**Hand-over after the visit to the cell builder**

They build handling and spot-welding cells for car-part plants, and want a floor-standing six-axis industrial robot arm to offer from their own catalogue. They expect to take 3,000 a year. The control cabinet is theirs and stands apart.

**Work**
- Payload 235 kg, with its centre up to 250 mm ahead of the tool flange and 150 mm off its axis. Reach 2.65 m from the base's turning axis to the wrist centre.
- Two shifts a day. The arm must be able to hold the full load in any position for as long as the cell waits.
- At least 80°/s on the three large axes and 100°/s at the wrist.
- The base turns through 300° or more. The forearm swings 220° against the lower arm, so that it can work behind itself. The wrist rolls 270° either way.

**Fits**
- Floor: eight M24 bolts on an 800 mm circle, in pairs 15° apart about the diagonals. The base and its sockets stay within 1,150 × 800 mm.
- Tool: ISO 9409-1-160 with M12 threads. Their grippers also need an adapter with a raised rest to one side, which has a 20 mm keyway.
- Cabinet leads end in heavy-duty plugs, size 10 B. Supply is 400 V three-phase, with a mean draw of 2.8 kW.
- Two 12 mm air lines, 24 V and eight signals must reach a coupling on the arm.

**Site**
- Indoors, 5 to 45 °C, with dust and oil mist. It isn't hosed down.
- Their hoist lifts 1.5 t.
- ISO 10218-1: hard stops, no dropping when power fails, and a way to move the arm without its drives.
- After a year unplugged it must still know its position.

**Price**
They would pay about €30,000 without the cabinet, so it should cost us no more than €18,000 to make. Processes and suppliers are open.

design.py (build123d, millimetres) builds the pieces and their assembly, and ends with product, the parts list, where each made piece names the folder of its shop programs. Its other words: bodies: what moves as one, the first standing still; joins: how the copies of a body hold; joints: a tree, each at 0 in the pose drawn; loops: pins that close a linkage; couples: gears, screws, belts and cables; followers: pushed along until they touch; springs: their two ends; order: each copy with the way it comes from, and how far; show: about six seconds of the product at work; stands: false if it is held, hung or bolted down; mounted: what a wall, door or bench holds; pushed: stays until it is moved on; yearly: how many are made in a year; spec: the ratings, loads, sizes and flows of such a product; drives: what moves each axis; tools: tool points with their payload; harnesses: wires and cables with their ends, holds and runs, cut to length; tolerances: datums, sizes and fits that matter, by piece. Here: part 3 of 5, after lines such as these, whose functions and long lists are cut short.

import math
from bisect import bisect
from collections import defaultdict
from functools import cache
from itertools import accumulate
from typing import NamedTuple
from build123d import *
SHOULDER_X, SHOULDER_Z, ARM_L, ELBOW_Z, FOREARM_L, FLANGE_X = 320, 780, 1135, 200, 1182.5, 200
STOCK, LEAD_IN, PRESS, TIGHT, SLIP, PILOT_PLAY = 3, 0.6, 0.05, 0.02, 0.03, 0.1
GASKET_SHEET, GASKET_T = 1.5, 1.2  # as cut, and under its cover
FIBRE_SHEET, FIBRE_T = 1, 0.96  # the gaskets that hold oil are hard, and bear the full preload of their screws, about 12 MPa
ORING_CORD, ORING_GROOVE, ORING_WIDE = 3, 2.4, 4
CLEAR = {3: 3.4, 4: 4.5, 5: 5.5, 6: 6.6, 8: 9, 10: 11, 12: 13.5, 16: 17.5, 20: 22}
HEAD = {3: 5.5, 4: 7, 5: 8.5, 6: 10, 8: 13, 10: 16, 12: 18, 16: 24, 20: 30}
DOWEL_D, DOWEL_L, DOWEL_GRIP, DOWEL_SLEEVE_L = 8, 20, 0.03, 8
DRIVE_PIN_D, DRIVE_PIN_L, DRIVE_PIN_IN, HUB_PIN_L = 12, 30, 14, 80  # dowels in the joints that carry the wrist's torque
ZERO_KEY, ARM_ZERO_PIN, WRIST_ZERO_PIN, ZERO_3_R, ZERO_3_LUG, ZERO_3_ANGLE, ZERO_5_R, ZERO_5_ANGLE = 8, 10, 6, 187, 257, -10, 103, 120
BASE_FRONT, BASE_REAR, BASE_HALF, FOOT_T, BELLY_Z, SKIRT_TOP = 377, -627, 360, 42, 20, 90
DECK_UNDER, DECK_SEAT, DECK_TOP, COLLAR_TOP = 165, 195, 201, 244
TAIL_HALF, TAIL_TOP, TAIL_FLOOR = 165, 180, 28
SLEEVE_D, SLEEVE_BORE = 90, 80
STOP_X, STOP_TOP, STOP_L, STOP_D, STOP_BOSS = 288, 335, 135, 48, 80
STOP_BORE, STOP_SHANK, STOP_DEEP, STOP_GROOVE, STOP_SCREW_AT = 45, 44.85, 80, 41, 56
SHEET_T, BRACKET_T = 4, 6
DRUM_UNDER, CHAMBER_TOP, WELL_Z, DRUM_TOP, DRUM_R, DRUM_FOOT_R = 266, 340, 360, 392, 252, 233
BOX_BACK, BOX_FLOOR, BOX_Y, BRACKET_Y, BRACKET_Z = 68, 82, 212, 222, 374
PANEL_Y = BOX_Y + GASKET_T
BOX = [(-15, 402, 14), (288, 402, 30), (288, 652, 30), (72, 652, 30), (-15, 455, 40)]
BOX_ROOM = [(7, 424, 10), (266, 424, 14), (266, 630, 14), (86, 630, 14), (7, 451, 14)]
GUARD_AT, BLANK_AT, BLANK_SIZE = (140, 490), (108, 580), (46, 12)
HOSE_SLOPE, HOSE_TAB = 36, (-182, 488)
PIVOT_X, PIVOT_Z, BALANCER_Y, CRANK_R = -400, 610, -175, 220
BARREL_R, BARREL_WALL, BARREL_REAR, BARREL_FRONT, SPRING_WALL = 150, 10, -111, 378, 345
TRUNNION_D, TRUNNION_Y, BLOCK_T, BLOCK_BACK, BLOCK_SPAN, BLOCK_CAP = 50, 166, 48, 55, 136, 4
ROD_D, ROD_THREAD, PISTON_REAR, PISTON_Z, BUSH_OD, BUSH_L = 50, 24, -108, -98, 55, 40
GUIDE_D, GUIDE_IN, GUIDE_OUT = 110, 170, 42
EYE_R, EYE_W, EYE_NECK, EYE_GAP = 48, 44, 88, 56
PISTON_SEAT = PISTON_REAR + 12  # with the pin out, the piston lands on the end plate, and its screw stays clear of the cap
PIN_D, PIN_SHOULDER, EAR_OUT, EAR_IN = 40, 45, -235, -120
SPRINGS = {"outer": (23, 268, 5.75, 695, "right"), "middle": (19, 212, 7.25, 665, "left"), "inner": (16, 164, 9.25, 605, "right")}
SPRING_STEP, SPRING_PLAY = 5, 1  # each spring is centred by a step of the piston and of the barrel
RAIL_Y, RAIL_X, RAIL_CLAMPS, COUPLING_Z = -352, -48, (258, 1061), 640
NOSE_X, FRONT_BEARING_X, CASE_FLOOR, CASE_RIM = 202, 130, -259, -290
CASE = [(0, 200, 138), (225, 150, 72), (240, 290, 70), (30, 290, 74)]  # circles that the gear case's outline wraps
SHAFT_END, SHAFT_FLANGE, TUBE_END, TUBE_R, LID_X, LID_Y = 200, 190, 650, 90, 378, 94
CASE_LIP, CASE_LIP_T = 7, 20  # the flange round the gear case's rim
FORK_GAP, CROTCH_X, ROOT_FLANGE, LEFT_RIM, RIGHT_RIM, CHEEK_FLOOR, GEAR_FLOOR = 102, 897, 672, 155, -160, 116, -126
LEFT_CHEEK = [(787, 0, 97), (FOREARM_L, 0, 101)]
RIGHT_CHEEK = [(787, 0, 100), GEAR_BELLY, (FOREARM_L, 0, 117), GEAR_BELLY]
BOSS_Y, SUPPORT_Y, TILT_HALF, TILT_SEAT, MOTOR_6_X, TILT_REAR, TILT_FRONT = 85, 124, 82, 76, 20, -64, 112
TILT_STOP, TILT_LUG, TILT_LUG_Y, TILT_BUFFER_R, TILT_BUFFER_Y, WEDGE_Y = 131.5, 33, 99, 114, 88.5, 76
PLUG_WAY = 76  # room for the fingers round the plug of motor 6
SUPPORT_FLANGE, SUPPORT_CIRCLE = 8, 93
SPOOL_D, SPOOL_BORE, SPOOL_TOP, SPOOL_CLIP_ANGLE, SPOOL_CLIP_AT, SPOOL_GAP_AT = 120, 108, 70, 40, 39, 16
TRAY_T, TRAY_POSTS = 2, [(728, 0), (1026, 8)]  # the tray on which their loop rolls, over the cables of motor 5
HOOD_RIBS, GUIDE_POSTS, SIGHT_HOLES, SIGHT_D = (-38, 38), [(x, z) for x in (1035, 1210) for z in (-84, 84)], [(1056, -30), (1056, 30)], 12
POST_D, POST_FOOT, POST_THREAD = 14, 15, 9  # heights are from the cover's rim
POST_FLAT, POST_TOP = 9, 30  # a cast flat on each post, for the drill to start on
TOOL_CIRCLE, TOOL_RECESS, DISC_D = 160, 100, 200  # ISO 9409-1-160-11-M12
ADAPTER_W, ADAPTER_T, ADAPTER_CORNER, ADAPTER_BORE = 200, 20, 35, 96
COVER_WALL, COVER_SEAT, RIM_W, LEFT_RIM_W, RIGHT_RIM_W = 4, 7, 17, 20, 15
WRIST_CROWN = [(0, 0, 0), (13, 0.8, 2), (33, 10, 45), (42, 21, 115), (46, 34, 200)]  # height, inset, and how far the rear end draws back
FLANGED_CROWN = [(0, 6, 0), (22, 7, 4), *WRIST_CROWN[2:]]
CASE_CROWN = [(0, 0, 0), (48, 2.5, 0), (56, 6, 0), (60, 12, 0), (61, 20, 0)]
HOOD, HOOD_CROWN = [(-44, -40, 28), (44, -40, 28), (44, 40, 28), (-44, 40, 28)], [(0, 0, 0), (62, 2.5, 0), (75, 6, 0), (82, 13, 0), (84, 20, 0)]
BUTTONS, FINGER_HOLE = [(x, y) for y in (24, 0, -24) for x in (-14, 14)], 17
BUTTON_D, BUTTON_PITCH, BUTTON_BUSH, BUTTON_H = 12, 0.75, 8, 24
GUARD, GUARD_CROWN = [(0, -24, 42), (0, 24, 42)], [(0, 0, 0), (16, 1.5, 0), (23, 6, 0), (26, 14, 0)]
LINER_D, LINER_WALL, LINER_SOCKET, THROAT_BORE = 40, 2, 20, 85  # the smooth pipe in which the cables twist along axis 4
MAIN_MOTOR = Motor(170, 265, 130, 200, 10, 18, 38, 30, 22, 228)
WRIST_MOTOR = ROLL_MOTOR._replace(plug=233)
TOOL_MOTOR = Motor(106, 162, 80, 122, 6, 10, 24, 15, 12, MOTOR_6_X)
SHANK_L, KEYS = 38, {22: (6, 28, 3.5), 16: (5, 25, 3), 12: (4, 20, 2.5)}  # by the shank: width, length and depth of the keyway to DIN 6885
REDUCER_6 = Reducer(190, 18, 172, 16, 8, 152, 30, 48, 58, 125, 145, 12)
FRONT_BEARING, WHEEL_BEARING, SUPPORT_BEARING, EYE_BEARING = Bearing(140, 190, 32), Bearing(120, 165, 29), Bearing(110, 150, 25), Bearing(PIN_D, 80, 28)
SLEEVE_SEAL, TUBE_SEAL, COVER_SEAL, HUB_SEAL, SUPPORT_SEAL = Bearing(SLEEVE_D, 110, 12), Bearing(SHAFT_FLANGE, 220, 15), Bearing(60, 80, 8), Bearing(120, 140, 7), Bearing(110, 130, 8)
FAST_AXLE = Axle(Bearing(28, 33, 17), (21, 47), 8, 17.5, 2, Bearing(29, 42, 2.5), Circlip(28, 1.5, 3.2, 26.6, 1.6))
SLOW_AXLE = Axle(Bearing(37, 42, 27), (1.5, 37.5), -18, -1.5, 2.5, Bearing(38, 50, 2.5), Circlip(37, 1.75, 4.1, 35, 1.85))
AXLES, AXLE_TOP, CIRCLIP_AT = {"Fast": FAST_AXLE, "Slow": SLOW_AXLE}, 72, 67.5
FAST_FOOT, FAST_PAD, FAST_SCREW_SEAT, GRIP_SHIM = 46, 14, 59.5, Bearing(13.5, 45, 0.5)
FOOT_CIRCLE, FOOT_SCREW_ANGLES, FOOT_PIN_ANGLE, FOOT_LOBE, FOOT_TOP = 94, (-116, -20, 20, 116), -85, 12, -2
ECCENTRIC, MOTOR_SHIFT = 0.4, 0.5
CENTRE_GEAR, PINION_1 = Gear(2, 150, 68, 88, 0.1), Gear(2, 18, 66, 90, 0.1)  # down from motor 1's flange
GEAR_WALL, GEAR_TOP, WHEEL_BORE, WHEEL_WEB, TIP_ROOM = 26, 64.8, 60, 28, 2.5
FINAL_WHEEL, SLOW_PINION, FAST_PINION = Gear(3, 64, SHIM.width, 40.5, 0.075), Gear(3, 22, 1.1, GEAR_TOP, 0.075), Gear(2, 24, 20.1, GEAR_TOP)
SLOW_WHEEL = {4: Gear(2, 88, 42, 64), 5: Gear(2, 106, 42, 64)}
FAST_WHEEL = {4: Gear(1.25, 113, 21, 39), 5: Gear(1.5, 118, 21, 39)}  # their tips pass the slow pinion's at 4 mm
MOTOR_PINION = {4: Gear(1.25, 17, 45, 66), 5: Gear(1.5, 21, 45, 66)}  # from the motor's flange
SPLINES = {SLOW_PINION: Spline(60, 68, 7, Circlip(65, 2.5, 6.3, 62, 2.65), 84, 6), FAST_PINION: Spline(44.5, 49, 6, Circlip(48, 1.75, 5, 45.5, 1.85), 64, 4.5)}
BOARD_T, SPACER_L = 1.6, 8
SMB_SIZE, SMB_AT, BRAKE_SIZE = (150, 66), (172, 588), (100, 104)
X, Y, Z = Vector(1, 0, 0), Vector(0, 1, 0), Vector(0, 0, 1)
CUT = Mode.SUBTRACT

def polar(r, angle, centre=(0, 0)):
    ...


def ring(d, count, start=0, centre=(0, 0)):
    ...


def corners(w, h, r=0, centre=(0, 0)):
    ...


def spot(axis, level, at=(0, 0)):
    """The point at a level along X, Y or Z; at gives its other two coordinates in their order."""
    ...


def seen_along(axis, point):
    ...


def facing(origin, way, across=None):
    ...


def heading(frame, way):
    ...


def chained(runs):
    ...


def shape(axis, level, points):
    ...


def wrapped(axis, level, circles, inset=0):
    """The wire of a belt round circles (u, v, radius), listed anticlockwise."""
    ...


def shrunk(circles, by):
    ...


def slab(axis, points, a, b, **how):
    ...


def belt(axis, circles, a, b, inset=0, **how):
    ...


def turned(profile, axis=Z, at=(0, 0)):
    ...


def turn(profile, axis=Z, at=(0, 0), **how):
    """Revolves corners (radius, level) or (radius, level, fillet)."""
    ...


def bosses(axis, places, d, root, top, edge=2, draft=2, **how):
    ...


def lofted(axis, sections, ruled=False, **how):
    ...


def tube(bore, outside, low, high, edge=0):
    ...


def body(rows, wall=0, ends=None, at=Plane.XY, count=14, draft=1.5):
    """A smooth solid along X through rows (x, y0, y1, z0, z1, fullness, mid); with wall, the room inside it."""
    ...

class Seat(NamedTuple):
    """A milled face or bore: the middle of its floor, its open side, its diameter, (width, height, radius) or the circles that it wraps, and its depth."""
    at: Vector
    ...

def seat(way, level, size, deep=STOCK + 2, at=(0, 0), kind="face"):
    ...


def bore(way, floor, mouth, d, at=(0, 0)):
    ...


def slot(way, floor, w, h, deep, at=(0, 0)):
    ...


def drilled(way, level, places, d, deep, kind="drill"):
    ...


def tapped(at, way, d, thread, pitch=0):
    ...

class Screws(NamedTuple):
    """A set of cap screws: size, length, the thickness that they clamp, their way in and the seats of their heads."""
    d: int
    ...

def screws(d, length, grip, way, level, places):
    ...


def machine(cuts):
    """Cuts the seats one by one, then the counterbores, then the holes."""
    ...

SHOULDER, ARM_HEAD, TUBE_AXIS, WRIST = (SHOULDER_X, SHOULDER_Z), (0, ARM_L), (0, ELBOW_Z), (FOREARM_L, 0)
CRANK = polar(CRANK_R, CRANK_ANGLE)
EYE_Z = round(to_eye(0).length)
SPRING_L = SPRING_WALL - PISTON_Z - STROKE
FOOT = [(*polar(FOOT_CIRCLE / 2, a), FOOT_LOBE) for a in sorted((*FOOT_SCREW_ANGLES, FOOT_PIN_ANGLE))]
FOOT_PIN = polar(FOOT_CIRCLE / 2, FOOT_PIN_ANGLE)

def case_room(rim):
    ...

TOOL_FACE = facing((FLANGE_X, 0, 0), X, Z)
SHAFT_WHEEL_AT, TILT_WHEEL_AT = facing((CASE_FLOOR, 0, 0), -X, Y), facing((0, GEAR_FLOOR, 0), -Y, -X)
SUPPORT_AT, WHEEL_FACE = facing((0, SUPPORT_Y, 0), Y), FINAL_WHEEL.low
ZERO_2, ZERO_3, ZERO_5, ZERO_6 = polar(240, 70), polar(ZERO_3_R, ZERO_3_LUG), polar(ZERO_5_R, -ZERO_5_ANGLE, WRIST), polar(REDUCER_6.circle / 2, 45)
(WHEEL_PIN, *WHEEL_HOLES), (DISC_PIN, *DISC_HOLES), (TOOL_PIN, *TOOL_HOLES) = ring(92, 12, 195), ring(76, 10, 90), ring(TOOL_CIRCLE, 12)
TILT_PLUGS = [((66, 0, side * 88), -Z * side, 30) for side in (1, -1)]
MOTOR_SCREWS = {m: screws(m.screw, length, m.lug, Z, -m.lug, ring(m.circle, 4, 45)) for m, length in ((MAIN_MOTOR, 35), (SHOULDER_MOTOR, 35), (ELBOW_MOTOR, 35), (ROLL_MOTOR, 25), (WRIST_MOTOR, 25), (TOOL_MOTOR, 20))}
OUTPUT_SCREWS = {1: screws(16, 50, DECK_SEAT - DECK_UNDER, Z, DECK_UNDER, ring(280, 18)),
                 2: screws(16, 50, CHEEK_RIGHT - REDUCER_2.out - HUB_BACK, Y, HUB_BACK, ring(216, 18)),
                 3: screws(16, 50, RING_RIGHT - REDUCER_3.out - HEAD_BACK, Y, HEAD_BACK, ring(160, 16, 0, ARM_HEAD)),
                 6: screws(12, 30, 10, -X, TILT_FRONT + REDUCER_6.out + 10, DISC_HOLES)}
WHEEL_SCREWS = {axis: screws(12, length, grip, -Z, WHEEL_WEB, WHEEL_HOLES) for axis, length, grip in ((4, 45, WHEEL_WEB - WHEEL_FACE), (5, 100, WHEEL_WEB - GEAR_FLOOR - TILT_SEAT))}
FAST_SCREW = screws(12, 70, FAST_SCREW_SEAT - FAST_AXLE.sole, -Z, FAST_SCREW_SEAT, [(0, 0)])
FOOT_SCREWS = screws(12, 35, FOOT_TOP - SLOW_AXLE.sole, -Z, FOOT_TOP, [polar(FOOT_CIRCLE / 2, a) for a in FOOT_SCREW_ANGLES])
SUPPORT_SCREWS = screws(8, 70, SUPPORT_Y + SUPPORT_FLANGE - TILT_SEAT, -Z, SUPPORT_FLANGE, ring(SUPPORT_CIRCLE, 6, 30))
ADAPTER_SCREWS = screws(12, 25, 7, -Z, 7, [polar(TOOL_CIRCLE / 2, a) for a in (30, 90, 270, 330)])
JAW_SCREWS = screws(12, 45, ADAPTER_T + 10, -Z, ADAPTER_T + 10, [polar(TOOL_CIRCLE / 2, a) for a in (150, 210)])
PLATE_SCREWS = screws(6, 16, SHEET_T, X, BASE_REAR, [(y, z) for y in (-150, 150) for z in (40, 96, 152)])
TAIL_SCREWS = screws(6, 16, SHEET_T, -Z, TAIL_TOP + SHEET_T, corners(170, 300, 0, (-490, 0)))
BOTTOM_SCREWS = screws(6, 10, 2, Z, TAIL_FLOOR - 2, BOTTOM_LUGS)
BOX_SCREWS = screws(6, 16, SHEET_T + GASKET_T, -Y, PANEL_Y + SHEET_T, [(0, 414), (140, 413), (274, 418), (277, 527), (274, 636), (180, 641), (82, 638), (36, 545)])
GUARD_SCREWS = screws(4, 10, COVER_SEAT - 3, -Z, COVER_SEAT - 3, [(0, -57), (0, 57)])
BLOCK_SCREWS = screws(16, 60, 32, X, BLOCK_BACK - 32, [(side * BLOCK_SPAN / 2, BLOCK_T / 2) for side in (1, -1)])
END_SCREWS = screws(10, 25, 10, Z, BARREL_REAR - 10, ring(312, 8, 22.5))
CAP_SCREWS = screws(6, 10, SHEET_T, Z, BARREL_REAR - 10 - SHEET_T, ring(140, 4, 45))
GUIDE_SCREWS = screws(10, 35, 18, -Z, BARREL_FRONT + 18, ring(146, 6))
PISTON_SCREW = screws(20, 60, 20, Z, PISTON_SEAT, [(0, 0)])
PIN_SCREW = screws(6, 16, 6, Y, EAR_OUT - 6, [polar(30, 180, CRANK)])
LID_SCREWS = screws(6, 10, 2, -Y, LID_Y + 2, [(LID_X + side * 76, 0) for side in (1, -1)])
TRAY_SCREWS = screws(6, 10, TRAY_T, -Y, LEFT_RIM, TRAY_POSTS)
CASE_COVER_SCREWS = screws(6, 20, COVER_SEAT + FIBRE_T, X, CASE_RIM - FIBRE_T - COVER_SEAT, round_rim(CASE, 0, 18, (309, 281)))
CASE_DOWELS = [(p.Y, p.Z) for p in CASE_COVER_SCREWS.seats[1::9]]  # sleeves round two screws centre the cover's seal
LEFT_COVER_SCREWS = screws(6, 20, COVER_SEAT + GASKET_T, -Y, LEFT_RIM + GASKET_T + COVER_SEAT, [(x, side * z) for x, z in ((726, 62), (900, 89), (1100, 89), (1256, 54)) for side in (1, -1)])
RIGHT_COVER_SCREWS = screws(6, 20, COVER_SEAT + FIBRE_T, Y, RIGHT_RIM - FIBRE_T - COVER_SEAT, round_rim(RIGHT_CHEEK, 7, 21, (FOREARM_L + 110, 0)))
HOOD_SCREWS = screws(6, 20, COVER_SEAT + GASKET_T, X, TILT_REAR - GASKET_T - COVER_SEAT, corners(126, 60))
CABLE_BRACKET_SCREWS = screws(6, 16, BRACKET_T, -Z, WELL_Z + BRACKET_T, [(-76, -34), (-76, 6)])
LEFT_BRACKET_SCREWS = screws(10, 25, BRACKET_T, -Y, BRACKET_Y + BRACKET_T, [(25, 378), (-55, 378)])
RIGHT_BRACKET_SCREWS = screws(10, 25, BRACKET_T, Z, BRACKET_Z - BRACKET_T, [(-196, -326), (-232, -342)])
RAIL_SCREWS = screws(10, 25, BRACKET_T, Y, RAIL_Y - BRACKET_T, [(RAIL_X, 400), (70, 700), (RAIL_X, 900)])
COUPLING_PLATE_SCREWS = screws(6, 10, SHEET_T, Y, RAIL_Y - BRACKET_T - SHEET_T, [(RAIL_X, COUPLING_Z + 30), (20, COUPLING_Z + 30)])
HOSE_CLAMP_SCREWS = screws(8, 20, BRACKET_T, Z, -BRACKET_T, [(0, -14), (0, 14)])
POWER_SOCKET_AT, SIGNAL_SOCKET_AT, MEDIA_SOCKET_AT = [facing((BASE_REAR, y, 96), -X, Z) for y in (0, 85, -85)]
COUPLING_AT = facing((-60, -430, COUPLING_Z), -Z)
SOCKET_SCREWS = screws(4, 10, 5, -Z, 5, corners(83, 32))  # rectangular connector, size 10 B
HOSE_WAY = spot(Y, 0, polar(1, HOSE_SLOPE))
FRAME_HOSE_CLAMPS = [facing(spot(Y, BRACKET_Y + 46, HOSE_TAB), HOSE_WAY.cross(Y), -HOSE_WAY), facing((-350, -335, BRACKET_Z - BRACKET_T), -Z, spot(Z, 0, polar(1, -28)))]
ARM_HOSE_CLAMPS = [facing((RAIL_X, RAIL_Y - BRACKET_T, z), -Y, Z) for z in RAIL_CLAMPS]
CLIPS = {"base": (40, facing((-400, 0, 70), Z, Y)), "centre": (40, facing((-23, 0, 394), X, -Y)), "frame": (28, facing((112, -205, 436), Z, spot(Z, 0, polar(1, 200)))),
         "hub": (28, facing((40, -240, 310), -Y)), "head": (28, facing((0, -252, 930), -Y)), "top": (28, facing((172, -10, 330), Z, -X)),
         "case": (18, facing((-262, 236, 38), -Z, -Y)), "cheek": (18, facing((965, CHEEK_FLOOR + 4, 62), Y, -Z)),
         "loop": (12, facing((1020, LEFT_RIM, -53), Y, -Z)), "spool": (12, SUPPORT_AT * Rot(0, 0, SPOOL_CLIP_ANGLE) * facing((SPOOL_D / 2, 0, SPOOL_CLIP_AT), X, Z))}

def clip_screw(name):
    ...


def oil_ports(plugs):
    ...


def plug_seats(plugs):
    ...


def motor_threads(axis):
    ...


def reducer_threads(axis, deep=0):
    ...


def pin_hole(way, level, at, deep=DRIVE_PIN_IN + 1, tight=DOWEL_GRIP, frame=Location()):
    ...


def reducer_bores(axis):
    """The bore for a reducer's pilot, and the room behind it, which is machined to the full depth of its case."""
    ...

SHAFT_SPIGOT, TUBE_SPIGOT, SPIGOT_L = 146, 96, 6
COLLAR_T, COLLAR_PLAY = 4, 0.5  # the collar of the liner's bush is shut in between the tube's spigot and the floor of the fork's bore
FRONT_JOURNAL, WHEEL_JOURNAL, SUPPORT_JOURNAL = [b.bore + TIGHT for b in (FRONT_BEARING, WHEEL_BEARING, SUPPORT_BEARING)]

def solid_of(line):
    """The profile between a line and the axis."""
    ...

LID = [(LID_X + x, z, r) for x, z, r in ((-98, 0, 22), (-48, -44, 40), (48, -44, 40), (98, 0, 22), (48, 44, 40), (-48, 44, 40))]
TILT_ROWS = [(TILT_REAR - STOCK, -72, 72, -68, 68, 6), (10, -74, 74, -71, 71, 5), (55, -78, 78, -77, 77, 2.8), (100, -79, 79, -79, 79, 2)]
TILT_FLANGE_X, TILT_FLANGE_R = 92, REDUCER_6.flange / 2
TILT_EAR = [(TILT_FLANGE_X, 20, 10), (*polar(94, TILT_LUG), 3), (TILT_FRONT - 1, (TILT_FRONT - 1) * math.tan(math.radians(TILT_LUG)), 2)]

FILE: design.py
@cache
def tilt_casting():
    with BuildPart() as tilt:
        turn([(0, 30), (72, 30), (TILT_FLANGE_R, TILT_FLANGE_X, 40), (TILT_FLANGE_R, TILT_FRONT + STOCK), (0, TILT_FRONT + STOCK)], X)  # the body flares into the flange
        for side in (1, -1):
            turn([(0, side * TILT_HALF), (TILT_FLANGE_X, side * TILT_HALF, 4), (TILT_FLANGE_X + 1, side * FORK_GAP), (0, side * FORK_GAP)], Y, mode=CUT)  # room for the fork's bosses
        add(body(TILT_ROWS, count=8, draft=0))
        slab(Y, [*TILT_EAR, *[(x, -z, r) for x, z, r in TILT_EAR[::-1]]], 56, TILT_LUG_Y, edge=(0, 1.5))  # lug that meets the buffers
        turn([(0, -TILT_HALF), (66, -TILT_HALF, 3), (66, TILT_HALF, 3), (0, TILT_HALF)], Y)
        for y in HOOD_RIBS:
            slab(X, corners(10, 146, 3, (y, 0)), TILT_REAR - STOCK, 30)
        for (x, y, z), way, _ in TILT_PLUGS:
            bosses(Z, [(x, y)], 40, z + 14 * way.Z, z)
        slab(X, corners(TOOL_MOTOR.flange + 4, TOOL_MOTOR.flange + 4, 12), -80, MOTOR_6_X - STOCK, mode=CUT)
        turn([(0, 10), (37, 10), (37, 33), (50, 33, 5), (54, 50, 20), (69, 76, 10), (70, 130), (0, 130)], X, mode=CUT)
        for side in (1, -1):
            slab(Y, corners(32, 88, 10, (41, 0)), side * 60, side * 42.5)  # keeps the screws of hub and shaft out of the oil
        machine(plug_seats(TILT_PLUGS))
    return tilt.part


TILT_CUTS = [seat(X, TILT_FRONT, 196), *reducer_bores(6), seat(-X, TILT_REAR, (180, 160, 10)), seat(-X, MOTOR_6_X, (TOOL_MOTOR.flange + 2, TOOL_MOTOR.flange + 2, 12)), bore(X, MOTOR_6_X - STOCK - 1, 33, TOOL_MOTOR.pilot),
             bore(Y, TILT_SEAT, TILT_HALF, SUPPORT_BEARING.bore), seat(Y, 52, PLUG_WAY, 25), bore(-Y, -TILT_SEAT, -TILT_HALF, WHEEL_BEARING.bore),
             *reducer_threads(6, 14), *motor_threads(6), *WHEEL_SCREWS[5].moved(TILT_WHEEL_AT).threads(), pin_hole(-Z, GEAR_FLOOR + TILT_SEAT, WHEEL_PIN, tight=0, frame=TILT_WHEEL_AT),
             *SUPPORT_SCREWS.moved(SUPPORT_AT).threads(26), *HOOD_SCREWS.threads(), *oil_ports(TILT_PLUGS), *[tapped((38, -16, side * 76), -Z * side, 6, 11) for side in (1, -1)],
             *drilled(-Y, TILT_LUG_Y, [(ZERO_5_R, 0)], WRIST_ZERO_PIN, 9, "ream"), *drilled(-X, TILT_FRONT, [ZERO_6], WRIST_ZERO_PIN, 9, "ream")]


def make_tilt_housing():
    with BuildPart() as tilt:
        add(tilt_casting())
        machine(TILT_CUTS)
    return tilt.part


# ================================================================ covers
def crown(axis, level, circles, rows, wall=0):
    """A cover's skin over a belt outline, or with wall the room under it; axis points away from the rim."""
    top, side, wires = rows[-1][0], sum(axis), []
    for high, inset, back in rows:
        drawn = [(circles[0][0] + back, *circles[0][1:]), *circles[1:]]
        wires.append(wrapped(axis, level + side * (high - wall * high / top - (1 if wall and not high else 0)), drawn, inset + wall))
    return Solid.make_loft(wires, True)


class Cover(NamedTuple):
    axis: Vector
    level: float
    circles: list
    rows: list
    screws: Screws
    opening: list
    wall: float = COVER_WALL
    ribs: tuple = ()
    posts: tuple = ()
    flange: tuple = ()  # on a cover that holds oil: the outline of its flange, whose face is milled
    dowels: tuple = ()
    guide: float = 0  # the inset of a smooth inner wall for the cables to roll on

    def edge(self):
        return self.flange or self.circles

    def gasket_holes(self):
        return [h._replace(d=DOWEL_D + 0.2) if tuple(seen_along(self.axis, h.at)) in self.dowels else h for h in self.screws.through()]

    def gasket_faces(self):
        sheet, fitted = (FIBRE_SHEET, FIBRE_T) if self.flange else (GASKET_SHEET, GASKET_T)
        rim = self.level - sum(self.axis) * fitted
        return sorted((rim, rim + sum(self.axis) * sheet))

    def notches(self, wall=0):
        """From the rim to each screw's head."""
        rim, r = wrapped(self.axis, self.level, self.edge()), HEAD[self.screws.d] / 2 + 0.6 + wall
        top = max(62, self.rows[-1][0] + 1)
        notch = Solid.make_loft([wrapped(Z, z, [(0, 0, r + draft), (20, 0, r + draft + 3)]) for z, draft in ((-3 * wall, 0), (top, round(top / 39, 1)))], True)
        feet = [spot(self.axis, self.level, seen_along(self.axis, p)) for p in self.screws.seats]
        return [facing(p, self.axis, rim.closest_points(foot)[0] - foot) * notch for p, foot in zip(self.screws.seats, feet)]

    def skin(self):
        with BuildPart() as skin:
            add(crown(*self[:4]))
            for sections in self.ribs:
                lofted(self.axis, sections, True)
            add(self.notches(), mode=CUT)
            if self.posts:
                bosses(self.axis, self.posts, POST_FLAT, self.level + self.rows[-1][0], self.level + POST_TOP, edge=0.5, draft=3, mode=CUT)
            if self.flange:
                add(crown(self.axis, self.level, self.flange, [(0, 0, 0), (COVER_SEAT, 0.3, 0)]))
        return skin.part

    def room(self):
        with BuildPart() as room:
            add(crown(*self[:4], self.wall))
            add(self.notches(0.7 * self.wall), mode=CUT)
            if self.posts:
                bosses(self.axis, self.posts, POST_D, self.level + self.rows[-1][0], self.level + POST_FOOT, mode=CUT)
            if self.guide:
                outer, inner = [crown(*self[:3], [(0, inset, 0), (self.rows[-1][0], inset + draft, 0)]) for inset, draft in ((self.guide - self.wall, -0.6), (self.guide, 0.6))]
                add(outer.cut(inner), mode=CUT)
        return room.part


HOOD_RIM = TILT_REAR - GASKET_T
LEFT_COVER = Cover(Y, LEFT_RIM + GASKET_T, LEFT_CHEEK, WRIST_CROWN, LEFT_COVER_SCREWS, shrunk(LEFT_CHEEK, RIM_W), posts=GUIDE_POSTS, guide=LEFT_RIM_W)
RIGHT_COVER = Cover(-Y, RIGHT_RIM - FIBRE_T, RIGHT_CHEEK, FLANGED_CROWN, RIGHT_COVER_SCREWS, shrunk(RIGHT_CHEEK, RIGHT_RIM_W), flange=RIGHT_CHEEK)
CASE_COVER = Cover(-X, CASE_RIM - FIBRE_T, CASE, CASE_CROWN, CASE_COVER_SCREWS, case_room(9), flange=shrunk(CASE, -CASE_LIP), dowels=CASE_DOWELS)
MOTOR_COVER = Cover(-X, HOOD_RIM, HOOD, HOOD_CROWN, HOOD_SCREWS, shrunk(HOOD, RIM_W), ribs=[[(HOOD_RIM, corners(10, 141, 2, (y, 0))), (HOOD_RIM - 60, corners(6, 136, 2, (y, 0)))] for y in HOOD_RIBS])
BUTTON_GUARD = Cover(Z, 0, GUARD, GUARD_CROWN, GUARD_SCREWS, [], 2.5)
LEFT_TOP = LEFT_COVER.level + WRIST_CROWN[-1][0]
CASE_TOP = CASE_COVER.level - CASE_CROWN[-1][0]
LEFT_COVER_CUTS = [*LEFT_COVER_SCREWS.through(), *drilled(-Y, LEFT_TOP, SIGHT_HOLES, SIGHT_D, 5), *[tapped(spot(Y, LEFT_COVER.level + POST_TOP, at), -Y, 6, POST_THREAD) for at in GUIDE_POSTS]]
RIGHT_COVER_CUTS, MOTOR_COVER_CUTS = RIGHT_COVER_SCREWS.through(), HOOD_SCREWS.through()

CASE_COVER_CUTS = [*CASE_COVER_SCREWS.through(), *drilled(-X, CASE_COVER.level, CASE_DOWELS, DOWEL_D + PILOT_PLAY, DOWEL_SLEEVE_L / 2, "ream"), bore(-X, CASE_TOP + 9, CASE_TOP, COVER_SEAL.outside, TUBE_AXIS)]
SEAL_BOSS = [(0, CASE_TOP + 1), (45, CASE_TOP + 1), (44, CASE_TOP + 12.5), (0, CASE_TOP + 12.5)]
SEAL_CORE = [(0, CASE_TOP - 1), (39.6, CASE_TOP - 1), (39.1, CASE_TOP + 8.5), (34, CASE_TOP + 8.5), (33.5, CASE_TOP + 12.5), (0, CASE_TOP + 12.5)]


def make_cover(cover, cuts):
    with BuildPart() as lid:
        add(cover.skin())
        add(cover.room(), mode=CUT)
        machine(cuts)
    return lid.part


def make_gear_cover():
    with BuildPart() as lid:
        add(CASE_COVER.skin())
        add(CASE_COVER.room(), mode=CUT)
        turn(SEAL_BOSS, X, TUBE_AXIS)
        turn(SEAL_CORE, X, TUBE_AXIS, mode=CUT)
        machine(CASE_COVER_CUTS)
    return lid.part


def finger_holes():
    top, r = GUARD_CROWN[-1][0], FINGER_HOLE / 2
    return [turned([(0, top - BUTTON_GUARD.wall), (r, top - BUTTON_GUARD.wall), (r + 0.7, top + 1), (0, top + 1)], Z, at) for at in BUTTONS]


def make_button_guard():
    with BuildPart() as guard:
        add(make_cover(BUTTON_GUARD, GUARD_SCREWS.through()))
        add(finger_holes(), mode=CUT)
    return guard.part


def make_gasket(cover):
    with BuildPart() as gasket:
        axis = cover.axis * sum(cover.axis)
        belt(axis, cover.edge(), *cover.gasket_faces())
        belt(axis, cover.opening, *cover.gasket_faces(), mode=CUT)
        machine(cover.gasket_holes())
    return gasket.part


def make_box_gasket():
    with BuildPart() as gasket:
        slab(Y, BOX, BOX_Y, BOX_Y + GASKET_SHEET)
        slab(Y, BOX_ROOM, BOX_Y, BOX_Y + GASKET_SHEET, mode=CUT)
        machine(BOX_SCREWS.through())
    return gasket.part


# ================================================================ balancer
SPRING_LEVEL = {which: k * SPRING_STEP for k, which in enumerate(SPRINGS)}
BARREL_STEPS = [(SPRINGS[which][1] / 2 + SPRING_PLAY + lead, SPRING_WALL + SPRING_LEVEL[which] - lead * SPRING_STEP) for which in ("middle", "inner") for lead in (1, 0)]
PISTON_STEPS = [(outside / 2 - wire - SPRING_PLAY - lead, PISTON_Z + SPRING_LEVEL[which] + lead * SPRING_STEP) for which, (wire, outside, *_) in SPRINGS.items() for lead in (0, 1)]
BARREL_SKIN = [(0, BARREL_REAR - 2.5), (170, BARREL_REAR - 2.5), (172, -88, 8), (BARREL_R + 1, -82, 8), (BARREL_R, SPRING_WALL + 14, 20), (122, SPRING_WALL + 16, 4), (118, BARREL_FRONT - 6, 6), (90, BARREL_FRONT - 5, 3), (88, BARREL_FRONT + STOCK), (0, BARREL_FRONT + STOCK)]
BARREL_CORE = [(0, BARREL_REAR - 50), (BARREL_R - BARREL_WALL, BARREL_REAR - 50), (BARREL_R - BARREL_WALL, SPRING_WALL, 6), *BARREL_STEPS, (GUIDE_D / 2 - STOCK, BARREL_STEPS[-1][1]), (GUIDE_D / 2 - STOCK, BARREL_FRONT + 50), (0, BARREL_FRONT + 50)]


@cache
def barrel_casting():
    with BuildPart() as barrel:
        turn(BARREL_SKIN)
        for side in (1, -1):
            bosses(Y, [(0, 0)], 80, side * 135, side * (TRUNNION_Y + STOCK), draft=8)
        slab(Y, [(-140, 150, 2), (-140, 215, 2), (-170, 200, 10), (-170, 165, 10)], -9, 9)  # lifting lug
        turn(BARREL_CORE, mode=CUT)
    return barrel.part


BARREL_CUTS = [seat(-Z, BARREL_REAR, 350), seat(Z, BARREL_FRONT, 184), bore(Z, SPRING_WALL - 1, BARREL_FRONT, GUIDE_D),
               *[cut for side in (1, -1) for cut in (seat(Y * side, side * TRUNNION_Y, 100), bore(Y * side, side * 135, side * TRUNNION_Y, TRUNNION_D - 4))],
               *drilled(-Y, 10, [(-160, 182)], 10, 22), *END_SCREWS.threads(), *GUIDE_SCREWS.threads()]


def make_balancer_barrel():
    with BuildPart() as barrel:
        add(barrel_casting())
        machine(BARREL_CUTS)
    return barrel.part


BLOCK = [(BLOCK_BACK + STOCK, -86, 3), (BLOCK_BACK + STOCK, 86, 3), (BLOCK_BACK - 34, 86, 6), (BLOCK_BACK - 34, 52, 4), (-52, 52, 50), (-52, -52, 50), (BLOCK_BACK - 34, -52, 4), (BLOCK_BACK - 34, -86, 6)]


@cache
def block_casting():
    with BuildPart() as block:
        extrude(Face(shape(Z, -STOCK, BLOCK)), BLOCK_T + STOCK, Z, taper=1.5)
        bosses(Z, [(0, 0)], 80, BLOCK_T - 1, BLOCK_T + BLOCK_CAP, draft=15)  # round cap over the bush
    return block.part


BLOCK_CUTS = [seat(-Z, 0, (140, 196, 10)), bore(-Z, BUSH_L + 1, 0, BUSH_OD), seat(X, BLOCK_BACK, (196, 76, 10), at=(0, BLOCK_T / 2)), *BLOCK_SCREWS.through(sink=4)]


def make_bearing_block():
    with BuildPart() as block:
        add(block_casting())
        machine(BLOCK_CUTS)
    return block.part


@cache
def eye_casting():
    """The rod comes in along -x; z is the pin."""
    with BuildPart() as eye:
        with BuildSketch():
            Circle(EYE_R)
            with Locations((-(EYE_NECK + STOCK) / 2, 0)):
                RectangleRounded(EYE_NECK + STOCK, ROD_D, 3)
        extrude(amount=EYE_W / 2, both=True, taper=2)
        turn([(0, -EYE_W), (35, -EYE_W), (33, 0), (35, EYE_W), (0, EYE_W)], mode=CUT)
    return eye.part


EYE_CUTS = [bore(Z, -EYE_BEARING.width / 2, EYE_W / 2, EYE_BEARING.outside - PRESS), seat(Z, -EYE_W / 2 - 1, 73, 13), seat(-X, -EYE_NECK, 76), tapped((-EYE_NECK, 0, 0), X, ROD_THREAD, 35)]


def make_rod_eye():
    with BuildPart() as eye:
        add(eye_casting())
        machine(EYE_CUTS)
    return eye.part


# ================================================================ turned pieces; each is an outside line from its low end up, and any number of bore lines
class Round(NamedTuple):
    outside: list
    bores: tuple = ()
    cuts: tuple = ()
    grooves: tuple = ()  # in the outside: diameter, from, to


def steps(*parts, edge=0.8):
    """The outside line through (diameter, from, to), with a lead-in at each end."""
    line = [(d / 2, z) for d, low, high in parts for z in (low, high)]
    (r0, z0), (r1, z1) = line[0], line[-1]
    return [(r0 - edge, z0), (r0, z0 + abs(edge)), *line[1:-1], (r1, z1 - abs(edge)), (r1 - edge, z1)]


def through(d, low, high):
    return steps((d, low, high), edge=-LEAD_IN)


def recess(d, mouth, floor):
    return [(d / 2 + LEAD_IN, mouth), (d / 2, mouth + math.copysign(LEAD_IN, floor - mouth)), (d / 2, floor)]


AXLE_SLOT = slot(Z, AXLE_TOP - 2.5, FAST_AXLE.needles.bore + 8, 6, 2.5)  # for the hollow key that turns the fast axle while its screw is tightened
FOOT_CUTS = [*FOOT_SCREWS.through(), pin_hole(-Z, FOOT_TOP, FOOT_PIN, FOOT_SCREWS.grip + 2, 0)]


def groove(d, low, high):
    turn(tube(d, 2 * d, low, high), mode=CUT)


def axle_groove(a):
    return a.circlip.groove, CIRCLIP_AT, CIRCLIP_AT + a.circlip.wide


def journal(a, collar):
    r = (a.needles.bore - 0.01) / 2
    turn([(0, a.shoulder - 1), (collar, a.shoulder - 1), (collar, a.shoulder), (r, a.shoulder, a.fillet), *steps((2 * r, a.shoulder, AXLE_TOP))[2:], (0, AXLE_TOP)])
    groove(*axle_groove(a))


def make_fast_axle():
    a = FAST_AXLE
    with BuildPart() as axle:
        turn(solid_of([*steps((FAST_FOOT - TIGHT, a.sole + GRIP_SHIM.width, a.shoulder))[:2], ((FAST_FOOT - TIGHT) / 2, a.shoulder)]), Z, (ECCENTRIC, 0))
        journal(a, a.washer.outside / 2)
        machine([AXLE_SLOT, *FAST_SCREW.through(sink=AXLE_TOP - FAST_SCREW_SEAT)])
    return axle.part


def forged_foot(stock=0):
    """Its sides keep the die's draft."""
    return Solid.make_loft([wrapped(Z, z, FOOT, (z - SLOW_AXLE.sole) * math.tan(math.radians(5))) for z in (SLOW_AXLE.sole - stock, FOOT_TOP + stock)], True)


def make_slow_axle():
    with BuildPart() as axle:
        add(forged_foot())
        journal(SLOW_AXLE, SLOW_AXLE.washer.outside / 2)
        machine(FOOT_CUTS)
    return axle.part


ROD_REAR, ROD_FRONT = PISTON_SEAT + PISTON_SCREW.grip, EYE_Z - EYE_NECK
DISC_BACK = TILT_FRONT + REDUCER_6.out - FLANGE_X
BASE_SLEEVE = Round(steps((SLEEVE_D + 0.08, DECK_UNDER - DECK_SEAT, 0), (SLEEVE_D + 8, 0, 4), (SLEEVE_D, 4, WELL_Z - DECK_SEAT - 1)), [steps((SLEEVE_BORE, DECK_UNDER - DECK_SEAT, WELL_Z - DECK_SEAT - 1), edge=-2)])
TUBE_SLEEVE_BORE, TUBE_SLEEVE_END = 52, 96
TUBE_SLEEVE = Round(steps((WHEEL_BORE + 0.08, -24, -2), (WHEEL_BORE - SLIP, 0, TUBE_SLEEVE_END)), [steps((TUBE_SLEEVE_BORE, -24, TUBE_SLEEVE_END), edge=-1.5)])


def bell(r, flare):
    """The rounded mouth of a bore of radius r, from z = 0 up."""
    return [(round(r + flare - u, 2), round(v, 2)) for u, v in (polar(flare, a) for a in range(0, 76, 15))]


# The liner is pressed into a mouth at the rear of the sleeve, and its front end is free to grow in a bush in the tube's throat; z = 0 is the face that each lies against
LINER_BORE, MOUTH_IN, BUSH_IN, LINER_GROWTH = LINER_D - 2 * LINER_WALL, 28, 26, 8
MOUTH_BELL, BUSH_BELL = bell(LINER_BORE / 2, 12), bell(LINER_BORE / 2 + 0.5, 18)
LINER_MOUTH = Round(steps((TUBE_SLEEVE_BORE + 0.1, -MOUTH_IN, 0), (WHEEL_BORE - 1, 0, MOUTH_BELL[-1][1])),
                    [recess(LINER_D - 0.1, -MOUTH_IN, LINER_SOCKET - MOUTH_IN), [(LINER_BORE / 2, -MOUTH_IN), *MOUTH_BELL]])
LINER_BUSH = Round(steps((THROAT_BORE + 0.1, -BUSH_IN, 0), (TUBE_SPIGOT - 2 * COLLAR_PLAY, 0, COLLAR_T), (THROAT_BORE, COLLAR_T, BUSH_BELL[-1][1])),
                   [[(LINER_D / 2 + 4, -BUSH_IN), (LINER_D / 2 + 0.25, 4 - BUSH_IN), (LINER_D / 2 + 0.25, -1)], [(BUSH_BELL[0][0], -BUSH_IN), *BUSH_BELL]])
MOUTH_AT, LINER_BUSH_AT = SHAFT_WHEEL_AT * Pos(0, 0, TUBE_SLEEVE_END), facing((TUBE_END + SPIGOT_L, 0, 0), X)
LINER_ENDS = (CASE_FLOOR - TUBE_SLEEVE_END + MOUTH_IN - LINER_SOCKET, TUBE_END + SPIGOT_L - 1 - LINER_GROWTH)


def make_cable_liner():
    with BuildPart() as liner:
        turn(tube(LINER_BORE, LINER_D, *LINER_ENDS), X)
    return liner.part


STOP_PIN = Round(steps((STOP_D, -STOP_L, 0), (STOP_SHANK, 0, STOP_DEEP), edge=1.5), grooves=[(STOP_GROOVE, STOP_SCREW_AT - 4.5, STOP_SCREW_AT + 4.5)])
TRUNNION = Round(steps((TRUNNION_D - 4 + 0.06, -25, 0), (TRUNNION_D - 0.05, 0, BUSH_L)))
PULL_ROD = Round(steps((ROD_D, ROD_REAR, ROD_FRONT), (ROD_THREAD - 4.4, ROD_FRONT, ROD_FRONT + 5), (ROD_THREAD, ROD_FRONT + 5, ROD_FRONT + 30), edge=2), cuts=PISTON_SCREW.threads())
PISTON = Round([(134, PISTON_REAR), (136, PISTON_REAR + 2), (136, PISTON_Z), *PISTON_STEPS, (63, ROD_REAR + 8)], [recess(ROD_D + 0.1, ROD_REAR + 8, ROD_REAR), recess(40, PISTON_REAR, PISTON_SEAT), [(11, PISTON_SEAT), (11, ROD_REAR)]])
GUIDE_ENDS = (BARREL_FRONT - GUIDE_IN, BARREL_FRONT + GUIDE_OUT)
ROD_GUIDE = Round([(34, GUIDE_ENDS[0]), (36, GUIDE_ENDS[0] + 6), (36, SPRING_WALL - 25), ((GUIDE_D - SLIP) / 2, SPRING_WALL), ((GUIDE_D - SLIP) / 2, BARREL_FRONT), (86, BARREL_FRONT), (86, BARREL_FRONT + 16), (84, BARREL_FRONT + 18),
                   (56, BARREL_FRONT + 18), (42, GUIDE_ENDS[1])], [recess(BUSH_OD, GUIDE_ENDS[0], GUIDE_ENDS[0] + BUSH_L), recess(BUSH_OD, GUIDE_ENDS[1], GUIDE_ENDS[1] - BUSH_L), [(26, GUIDE_ENDS[0]), (26, GUIDE_ENDS[1])]], GUIDE_SCREWS.through())
PIN_STEP = BALANCER_Y - EYE_BEARING.width / 2 - EAR_OUT
PIN_AT = facing(spot(Y, EAR_OUT, CRANK), Y)
EYE_PIN = Round([*steps((72, -6, 0), (PIN_SHOULDER - SLIP, 0, PIN_STEP)), ((PIN_D - 0.01) / 2, PIN_STEP), *steps((PIN_D - 0.01, PIN_STEP, EAR_IN - EAR_OUT - 1))[2:]], cuts=PIN_SCREW.within(PIN_AT).through())
TILT_HUB = Round(steps((WHEEL_JOURNAL, GEAR_FLOOR + TILT_SEAT, WHEEL_FACE), (WHEEL_BORE - SLIP, WHEEL_FACE, 12)),
                 cuts=[*WHEEL_SCREWS[5].through(skip=WHEEL_SCREWS[4].grip), pin_hole(-Z, WHEEL_FACE, WHEEL_PIN, WHEEL_FACE - GEAR_FLOOR - TILT_SEAT + 2)])
SUPPORT_SHAFT = Round(steps((SUPPORT_JOURNAL, TILT_SEAT - SUPPORT_Y, 0), (124, 0, SUPPORT_FLANGE), (SPOOL_D, SUPPORT_FLANGE, SPOOL_TOP)),
                      [steps((PLUG_WAY, TILT_SEAT - SUPPORT_Y, SUPPORT_FLANGE), edge=-2), recess(SPOOL_BORE, SPOOL_TOP, SUPPORT_FLANGE)],
                      [seat(Z, SPOOL_GAP_AT, (110, 36, 10), SPOOL_TOP, (0, SPOOL_D / 2 + 6)), *SUPPORT_SCREWS.through(), *clip_screw("spool").within(SUPPORT_AT).threads(8)])
TOOL_DISC = Round([*steps((184, DISC_BACK - 6, DISC_BACK), (DISC_D, DISC_BACK, 0))[:3], *steps((DISC_D, DISC_BACK, 0))],
                  [recess(REDUCER_6.carrier, DISC_BACK - 6, DISC_BACK), recess(TOOL_RECESS, 0, -8), [(20, DISC_BACK), (20, -8)]],
                  [*OUTPUT_SCREWS[6].within(TOOL_FACE).through(sink=12), pin_hole(-X, FLANGE_X - 8, DISC_PIN, -6 - DISC_BACK).within(TOOL_FACE),
                   *[tapped((*at, 0), -Z, 12, 22) for at in TOOL_HOLES], pin_hole(-Z, 0, TOOL_PIN, 8 - DISC_BACK, 0),
                   *[h.within(TOOL_FACE) for h in drilled(-X, FLANGE_X, [ZERO_6], WRIST_ZERO_PIN, 8 - DISC_BACK, "ream")]])
CENTRING_RING = Round(steps((TOOL_RECESS - TIGHT, -7, 0), (ADAPTER_BORE + 0.08, 0, 12)), [through(88, -7, 12)])  # the adapter's spigot for the recess of ISO 9409-1-160


def make_round(piece):
    with BuildPart() as part:
        turn(solid_of(piece.outside))
        for line in piece.bores:
            turn(solid_of(line), mode=CUT)
        for size in piece.grooves:
            groove(*size)
        machine(piece.cuts)
    return part.part


JAW_X, JAW_W, JAW_H, JAW_L, JAW_R = -79, 45, 25, 150, 2
JAW_TOP = ADAPTER_T + JAW_H
JAW_CUTS = [seat(Z, JAW_TOP - 9, (64, 20, 8), 9, (JAW_X, 0)), *JAW_SCREWS._replace(grip=JAW_SCREWS.grip - ADAPTER_T).through(sink=JAW_TOP - JAW_SCREWS.grip)]
ADAPTER_CORNERS = [[spot(Z, 0, polar(ADAPTER_W / 2, a + 45 * side, polar(ADAPTER_W / 2 - ADAPTER_CORNER, a - 45 * side))) for side in (1, -1)] for a in range(315, 0, -90)]
ADAPTER_CUTS = [bore(Z, -0.5, ADAPTER_T, ADAPTER_BORE), pin_hole(Z, 0, TOOL_PIN, DRIVE_PIN_IN + 0.5), *ADAPTER_SCREWS.through(sink=ADAPTER_T - ADAPTER_SCREWS.grip),
                *drilled(-Z, ADAPTER_T, [polar(TOOL_CIRCLE / 2, side * a) for a in (60, 120, 150) for side in (1, -1)], CLEAR[12], ADAPTER_T + 1)]


def make_adapter_plate(cuts=ADAPTER_CUTS):
    with BuildPart() as plate:
        slab(Z, [(p.X, p.Y) for corner in ADAPTER_CORNERS for p in corner], 0, ADAPTER_T)
        machine(cuts)
    return plate.part


def make_adapter_block(cuts=JAW_CUTS):
    with BuildPart() as block:
        slab(Y, corners(JAW_W, JAW_H, JAW_R, (JAW_X, JAW_TOP - JAW_H / 2)), -JAW_L / 2, JAW_L / 2)
        machine(cuts)
    return block.part


# ================================================================ gears
def teeth(gear, top=None):
    """The involute outline, with a tooth on x; top cuts the teeth short."""
    m, z, top = gear.module, gear.teeth, top or gear.tip
    base = m * z / 2 * math.cos(math.radians(20))

    def flank(r):
        a = math.acos(min(base / r, 1))
        return math.degrees((math.pi / 2 - gear.thinned / m) / z + math.tan(math.radians(20)) - math.radians(20) - math.tan(a) + a)

    start, pitch, runs = max(base, gear.root), m * z / 2, []
    radii = (start, (start + pitch) / 2, top) if top < pitch else (start, (start + pitch) / 2, pitch, (pitch + top) / 2, top) if z < 30 else (start, pitch, top)
    for k in range(z):
        up, down = [[spot(Z, gear.low, polar(r, 360 * k / z + side * flank(r))) for r in (gear.root, *radii)] for side in (-1, 1)]
        crest = [*up[1:], spot(Z, gear.low, polar(top, 360 * k / z)), *down[:0:-1]]
        runs += [up[:1], *[crest[n:n + 3] for n in range(0, len(crest) - 1, 2)], down[:1]]
    return Face(chained(runs))


def keyway(m):
    wide, length, deep = KEYS[m.socket]
    return slot(X, m.socket / 2 - deep, wide, length, deep + 0.5, (0, m.stub - SHANK_L / 2))


def spline_levels(pinion):
    """From the shoulder on: the shoulder, the end of the ground seat, the floor of the recess, and the wheel's far face."""
    shoulder, far, way = (SLOW_WHEEL[4].low, SLOW_WHEEL[4].high, 1) if pinion == SLOW_PINION else (FAST_WHEEL[4].high, FAST_WHEEL[4].low, -1)
    return shoulder, shoulder + way * SPLINES[pinion].seat_l, far - way * SPLINES[pinion].recess_l, far


def wheel_blank(gear, pinion):
    s, (shoulder, seat_end, floor, far) = SPLINES[pinion], spline_levels(pinion)
    return Round([(gear.tip, gear.low), (gear.tip, gear.high)], [recess(s.seat, shoulder, seat_end), recess(s.recess, far, floor), [(s.bore / 2, seat_end), (s.bore / 2, floor)]])


def splined_blank(pinion, a):
    """Its bore is the race of two needle cages, with a land between them."""
    s, (shoulder, seat_end, floor, far) = SPLINES[pinion], spline_levels(pinion)
    way, (start, end) = (1, (pinion.low, pinion.high)) if far > shoulder else (-1, (pinion.high, pinion.low))
    r, crest, race = (s.seat + 2 * TIGHT) / 2, s.circlip.shaft / 2, a.needles.outside + 0.01
    outside = [(pinion.tip, start), (pinion.tip, shoulder), (r, shoulder), (r, seat_end - way * (0.5 + r - crest)), (crest, seat_end - way * 0.5), (crest, end - way * LEAD_IN), (crest - LEAD_IN, end)]
    return Round(outside[::way], [recess(race, pinion.low, a.levels[0] + a.needles.width + 0.3), recess(race, GEAR_TOP, a.levels[1] - 0.3), through(a.needles.bore + 2, pinion.low, GEAR_TOP)],
                 grooves=[(s.circlip.groove, *sorted((floor, floor + way * s.circlip.wide)))])


def shank_blank(gear, m, neck):
    return Round([*steps((m.socket + TIGHT, m.stub - SHANK_L, m.stub), (neck, m.stub, gear.low))[:-2], (neck / 2, gear.low), (gear.tip, gear.low), (gear.tip, gear.high)], cuts=[keyway(m)])


GEARS = {
    "Pinion 1": (PINION_1, shank_blank(PINION_1, MAIN_MOTOR, 29)),
    **{f"Pinion {k}": (gear, shank_blank(gear, WRIST_MOTOR, 18)) for k, gear in MOTOR_PINION.items()},
    **{f"Fast wheel {k}": (gear, wheel_blank(gear, FAST_PINION)) for k, gear in FAST_WHEEL.items()},
    **{f"Slow wheel {k}": (gear, wheel_blank(gear, SLOW_PINION)) for k, gear in SLOW_WHEEL.items()},
    "Fast pinion": (FAST_PINION, splined_blank(FAST_PINION, FAST_AXLE)),
    "Slow pinion": (SLOW_PINION, splined_blank(SLOW_PINION, SLOW_AXLE)),
    "Final wheel": (FINAL_WHEEL, Round([(FINAL_WHEEL.tip, FINAL_WHEEL.low), (FINAL_WHEEL.tip, FINAL_WHEEL.high)],
                                       [through(WHEEL_BORE, WHEEL_FACE, WHEEL_WEB), recess(116, FINAL_WHEEL.high, WHEEL_WEB)], [*WHEEL_SCREWS[4].through(), pin_hole(-Z, WHEEL_WEB, WHEEL_PIN, WHEEL_WEB, 0)]))}


def spline(pinion):
    """As broached in the wheel, clear of the pinion's crests."""
    return teeth(pinion, SPLINES[pinion].circlip.shaft / 2 + 0.2)


def make_gear(name, splined_on=None):
    gear, blank = GEARS[name]
    hub = [p for p in blank.outside if p[0] < gear.root]
    with BuildPart() as part:
        extrude(teeth(gear), gear.high - gear.low, Z)
        if hub:
            turn(solid_of(hub))
        if gear in SPLINES:
            turn(solid_of([(r + (r == gear.tip), z) for r, z in blank.outside]), mode=Mode.INTERSECT)
            groove(*blank.grooves[0])
        for line in blank.bores:
            turn(solid_of(line), mode=CUT)
        if splined_on:
            extrude(spline(splined_on), GEAR_TOP, Z, mode=CUT)
        machine(blank.cuts)
    return part.part


# ================================================================ sheet pieces
class Plate(NamedTuple):
    axis: Vector
    outline: list
    low: float
    high: float
    cuts: list


class Angle(NamedTuple):
    """One bend: the foot lies on its frame's XY plane toward +x, and the leg stands on its y axis."""
    at: Location
    thick: float
    span: tuple
    foot: list
    leg: float
    cuts: list


def socket_cuts(at):
    way = heading(at, Z)
    size = (35, 60, 3) if abs(way.X) > 0.5 else (60, 35, 3)
    return [Seat(at.position - way * SHEET_T, Vector([round(v) for v in way]), size, SHEET_T), *SOCKET_SCREWS.moved(at).threads(6)]


SMB_HOLES, BRAKE_HOLES = [corners(w - 10, h - 10) for w, h in (SMB_SIZE, BRAKE_SIZE)]
SMB_FRAME, BRAKE_FRAME = facing(spot(Y, PANEL_Y - SPACER_L, SMB_AT), -Y), facing(spot(Y, PANEL_Y - SPACER_L - BOARD_T, GUARD_AT), Y)
GUARD_FRAME, BATTERY_AT = facing(spot(Y, PANEL_Y + SHEET_T, GUARD_AT), Y), facing((230, PANEL_Y, 488), -Y)
BUTTONS_AT = [GUARD_FRAME * Pos(*at) for at in BUTTONS]
BOARD_POSTS = [(c[0] + x, c[1] + y) for c, holes in ((SMB_AT, SMB_HOLES), (GUARD_AT, BRAKE_HOLES)) for x, y, _ in holes]
BOARD_SCREWS = screws(3, 8, BOARD_T, Y, PANEL_Y - SPACER_L - BOARD_T, BOARD_POSTS)
BATTERY_SCREWS = screws(4, 12, SHEET_T, Z, -SHEET_T, [(0, -50), (0, 50)])
STANDOFF_D = 4.2
PLATES = {
    "Connector plate": Plate(X, corners(2 * TAIL_HALF - 6, 160, 8, (0, 96)), BASE_REAR, BASE_REAR + SHEET_T, [*PLATE_SCREWS.through(), *[c for at in (POWER_SOCKET_AT, SIGNAL_SOCKET_AT, MEDIA_SOCKET_AT) for c in socket_cuts(at)]]),
    "Rear cover": Plate(Z, corners(220, 2 * TAIL_HALF - 10, 10, (-490, 0)), TAIL_TOP, TAIL_TOP + SHEET_T, TAIL_SCREWS.through()),
    "Bottom plate": Plate(Z, [(*p, 290) for p in ring(620, 12)], TAIL_FLOOR - BOTTOM_SCREWS.grip, TAIL_FLOOR, [*BOTTOM_SCREWS.through(), *drilled(-Z, TAIL_FLOOR, [(0, 0)], 10, 3)]),  # carries the cable loop
    "Board cover": Plate(Y, BOX, PANEL_Y, PANEL_Y + SHEET_T, [*BOX_SCREWS.through(), *GUARD_SCREWS.moved(GUARD_FRAME).threads(6), *BATTERY_SCREWS.moved(BATTERY_AT).through(), *drilled(Y, PANEL_Y, BOARD_POSTS, STANDOFF_D, 5, "ream"),
                                                              *drilled(Y, PANEL_Y, [(GUARD_AT[0] + x, GUARD_AT[1] + y) for x, y in BUTTONS], BUTTON_D + 0.4, SHEET_T), seat(Y, PANEL_Y, (*BLANK_SIZE, 4), SHEET_T, BLANK_AT)]),
    "End plate": Plate(Z, [(*p, 30) for p in ring(358, 8, 22.5)], BARREL_REAR - END_SCREWS.grip, BARREL_REAR, [*END_SCREWS.through(), *CAP_SCREWS.threads(13), seat(Z, BARREL_REAR - 11, 100, 12)]),
    "End cap": Plate(Z, [(*p, 30) for p in ring(184, 8)], BARREL_REAR - END_SCREWS.grip - SHEET_T, BARREL_REAR - END_SCREWS.grip, CAP_SCREWS.through()),
    "Cable tray": Plate(Y, [(716, -73, 68), (1040, -77, 8), (1040, 77, 8), (716, 73, 68)], LEFT_RIM - TRAY_T, LEFT_RIM, [*TRAY_SCREWS.through(), *clip_screw("loop").through()]),
    "Tube lid": Plate(Y, LID, LID_Y, LID_Y + LID_SCREWS.grip, LID_SCREWS.through()),
    "Right hose bracket": Plate(Z, [(-182, -300, 14), (-365, -288, 20), (-395, -362, 20), (-340, -378, 20), (-222, -366, 20), (-176, -340, 14)], BRACKET_Z - BRACKET_T, BRACKET_Z, [*RIGHT_BRACKET_SCREWS.through(), *HOSE_CLAMP_SCREWS.moved(FRAME_HOSE_CLAMPS[1]).through()]),
    "Hose rail": Plate(Y, [(RAIL_X - 30, 100, 24), (RAIL_X + 30, 100, 24), (RAIL_X + 30, 560, 20), (100, 580, 12), (100, 765, 12), (RAIL_X + 30, 775, 20), (RAIL_X + 30, 1090, 12), (RAIL_X - 30, 1090, 12), (RAIL_X - 30, 775, 20),
                           (-125, 760, 12), (-125, 620, 12), (RAIL_X - 30, 560, 20)], RAIL_Y - BRACKET_T, RAIL_Y,
                       [*RAIL_SCREWS.through(), *COUPLING_PLATE_SCREWS.threads(9), *[h for at in ARM_HOSE_CLAMPS for h in HOSE_CLAMP_SCREWS.moved(at).through()]])}
LEFT_BRACKET_AT = facing(spot(Y, BRACKET_Y, HOSE_TAB), Y, Y.cross(HOSE_WAY))

LEFT_BRACKET = [(-140, 432, 40), (-95, 402, 40), (50, 402, 20), (50, 354, 20), (-200, 354, 30), (-292, 345, 14), (-292, 410, 14), (-195, 420, 14)]
ANGLES = {
    "Cable bracket": Angle(facing((CLIPS["centre"][1].position.X, 0, WELL_Z), Z, -X), BRACKET_T, (-18, 46), [(64, -18, 6), (64, 46, 6)], 48, [*CABLE_BRACKET_SCREWS.through(), *clip_screw("centre").threads(9)]),
    "Left hose bracket": Angle(LEFT_BRACKET_AT, BRACKET_T, (-24, 24), [(30, -24), *[(*tuple((LEFT_BRACKET_AT.inverse() * Pos(x, BRACKET_Y, z)).position)[:2], r) for x, z, r in LEFT_BRACKET], (30, 24)], 76,
                               [*LEFT_BRACKET_SCREWS.through(), *HOSE_CLAMP_SCREWS.moved(FRAME_HOSE_CLAMPS[0]).through(), *drilled(Y, BRACKET_Y, [(-163, 397)], 22, BRACKET_T)]),
    "Coupling plate": Angle(facing((0, RAIL_Y - BRACKET_T, COUPLING_Z), -Y, Z), SHEET_T, (-40, 122), [(46, -40, 6), (46, 122, 6)], 125, [*COUPLING_PLATE_SCREWS.through(), *socket_cuts(COUPLING_AT)])}


def make_plate(name):
    plate = PLATES[name]
    with BuildPart() as part:
        slab(plate.axis, plate.outline, plate.low, plate.high)
        machine(plate.cuts)
    return part.part


def make_angle(name):
    at, t, (y0, y1), foot, leg, cuts = ANGLES[name]
    bend = 2.5 * t
    with BuildPart() as part:
        with BuildSketch(Plane(at * Plane.XZ.offset(-y1).location)):
            with Locations((bend, bend)):
                Circle(bend)
                Circle(bend - t, mode=CUT)
            Rectangle(bend, bend, align=Align.MIN, mode=Mode.INTERSECT)
        extrude(amount=y1 - y0)
        extrude(at * Face(shape(Z, 0, [(bend, y0), *foot, (bend, y1)])), t, heading(at, Z))
        extrude(at * Face(shape(X, 0, [(y0, bend), (y1, bend), (y1, leg, 6), (y0, leg, 6)])), t, heading(at, X))
        machine(cuts)
    return part.part


def make_spring(which):
    wire, outside = SPRINGS[which][:2]
    return make_ring(outside - 2 * wire, outside, round(SPRING_L, 2))


# ================================================================ bought parts
def make_ring(hole, outside, width):
    with BuildPart() as part:
        turn(tube(hole, outside, 0, width))
    return part.part


def octagon(width, diagonal, r):
    a, b = width / 2, diagonal * math.sqrt(2) - width / 2
    return [(u, v, r) for u, v in ((a, -b), (a, b), (b, a), (-b, a), (-a, b), (-a, -b), (-b, -a), (b, -a))]


def face_ring(m):
    """The bore of the O-ring round a motor's pilot."""
    return m.pilot + 6


def face_groove(ring_bore, face):
    return tube(ring_bore + ORING_CORD - ORING_WIDE, ring_bore + ORING_CORD + ORING_WIDE, face - ORING_GROOVE, face)


def motor_rooms(m):
    """Bore, air gap, and where winding, brake and resolver lie."""
    return m.circle - 2 * HEAD[m.screw] - 22, 0.56 * m.flange, (-0.62 * m.length, -m.lug - 12), (-0.82 * m.length, -0.68 * m.length), (-0.94 * m.length, -0.85 * m.length)


@cache
def make_motor_case(m):
    room, _, winding, brake, resolver = motor_rooms(m)
    flute, width = m.circle / 2 - HEAD[m.screw] / 2 - 2, m.flange - 12
    with BuildPart() as case:
        slab(Z, corners(m.flange, m.flange, m.flange / 7.5), -m.lug, 0)
        turn(tube(0, m.pilot - 0.01, 0, 5, 0.5))
        turn(face_groove(face_ring(m), 0), mode=CUT)
        slab(Z, octagon(width, flute - 1, 4), -0.8 * m.length, -m.lug)
        slab(Z, octagon(width + 8, flute + 1, 8), -0.93 * m.length, -0.78 * m.length, edge=(1, 2))
        slab(Z, octagon(width + 5, flute, 8), -m.length, -0.93 * m.length, edge=(5, 0))
        with Locations((0, 0, -0.43 * m.length)), PolarLocations(width / 2, 4), GridLocations(0, width / 4, 1, 3):
            Box(3, 4, 0.6 * m.length, mode=CUT)
        slab(X, corners(34, 34, 4, (0, -m.plug)), width / 2 - 3, m.flange / 2)  # socket
        turn([(0, 6), (m.shaft / 2 + 0.05, 6), (m.shaft / 2 + 0.05, winding[1]), (room / 2, winding[1]), (room / 2, winding[0]), (m.shaft / 2 + 0.05, winding[0]), (m.shaft / 2 + 0.05, brake[1]), (room / 2, brake[1]),
              (room / 2, resolver[1]), (m.shaft, resolver[1]), (m.shaft, resolver[0] - 2), (0, resolver[0] - 2)], mode=CUT)
        machine([*MOTOR_SCREWS[m].through(), *drilled(Z, -m.length, ring(2 * flute - 22, 4, 45), 9, 3, "flat")])
        turn(tube(20, 24, -m.length, 1.5 - m.length), mode=CUT)  # seam of the plug over the shaft's end
    return case.part
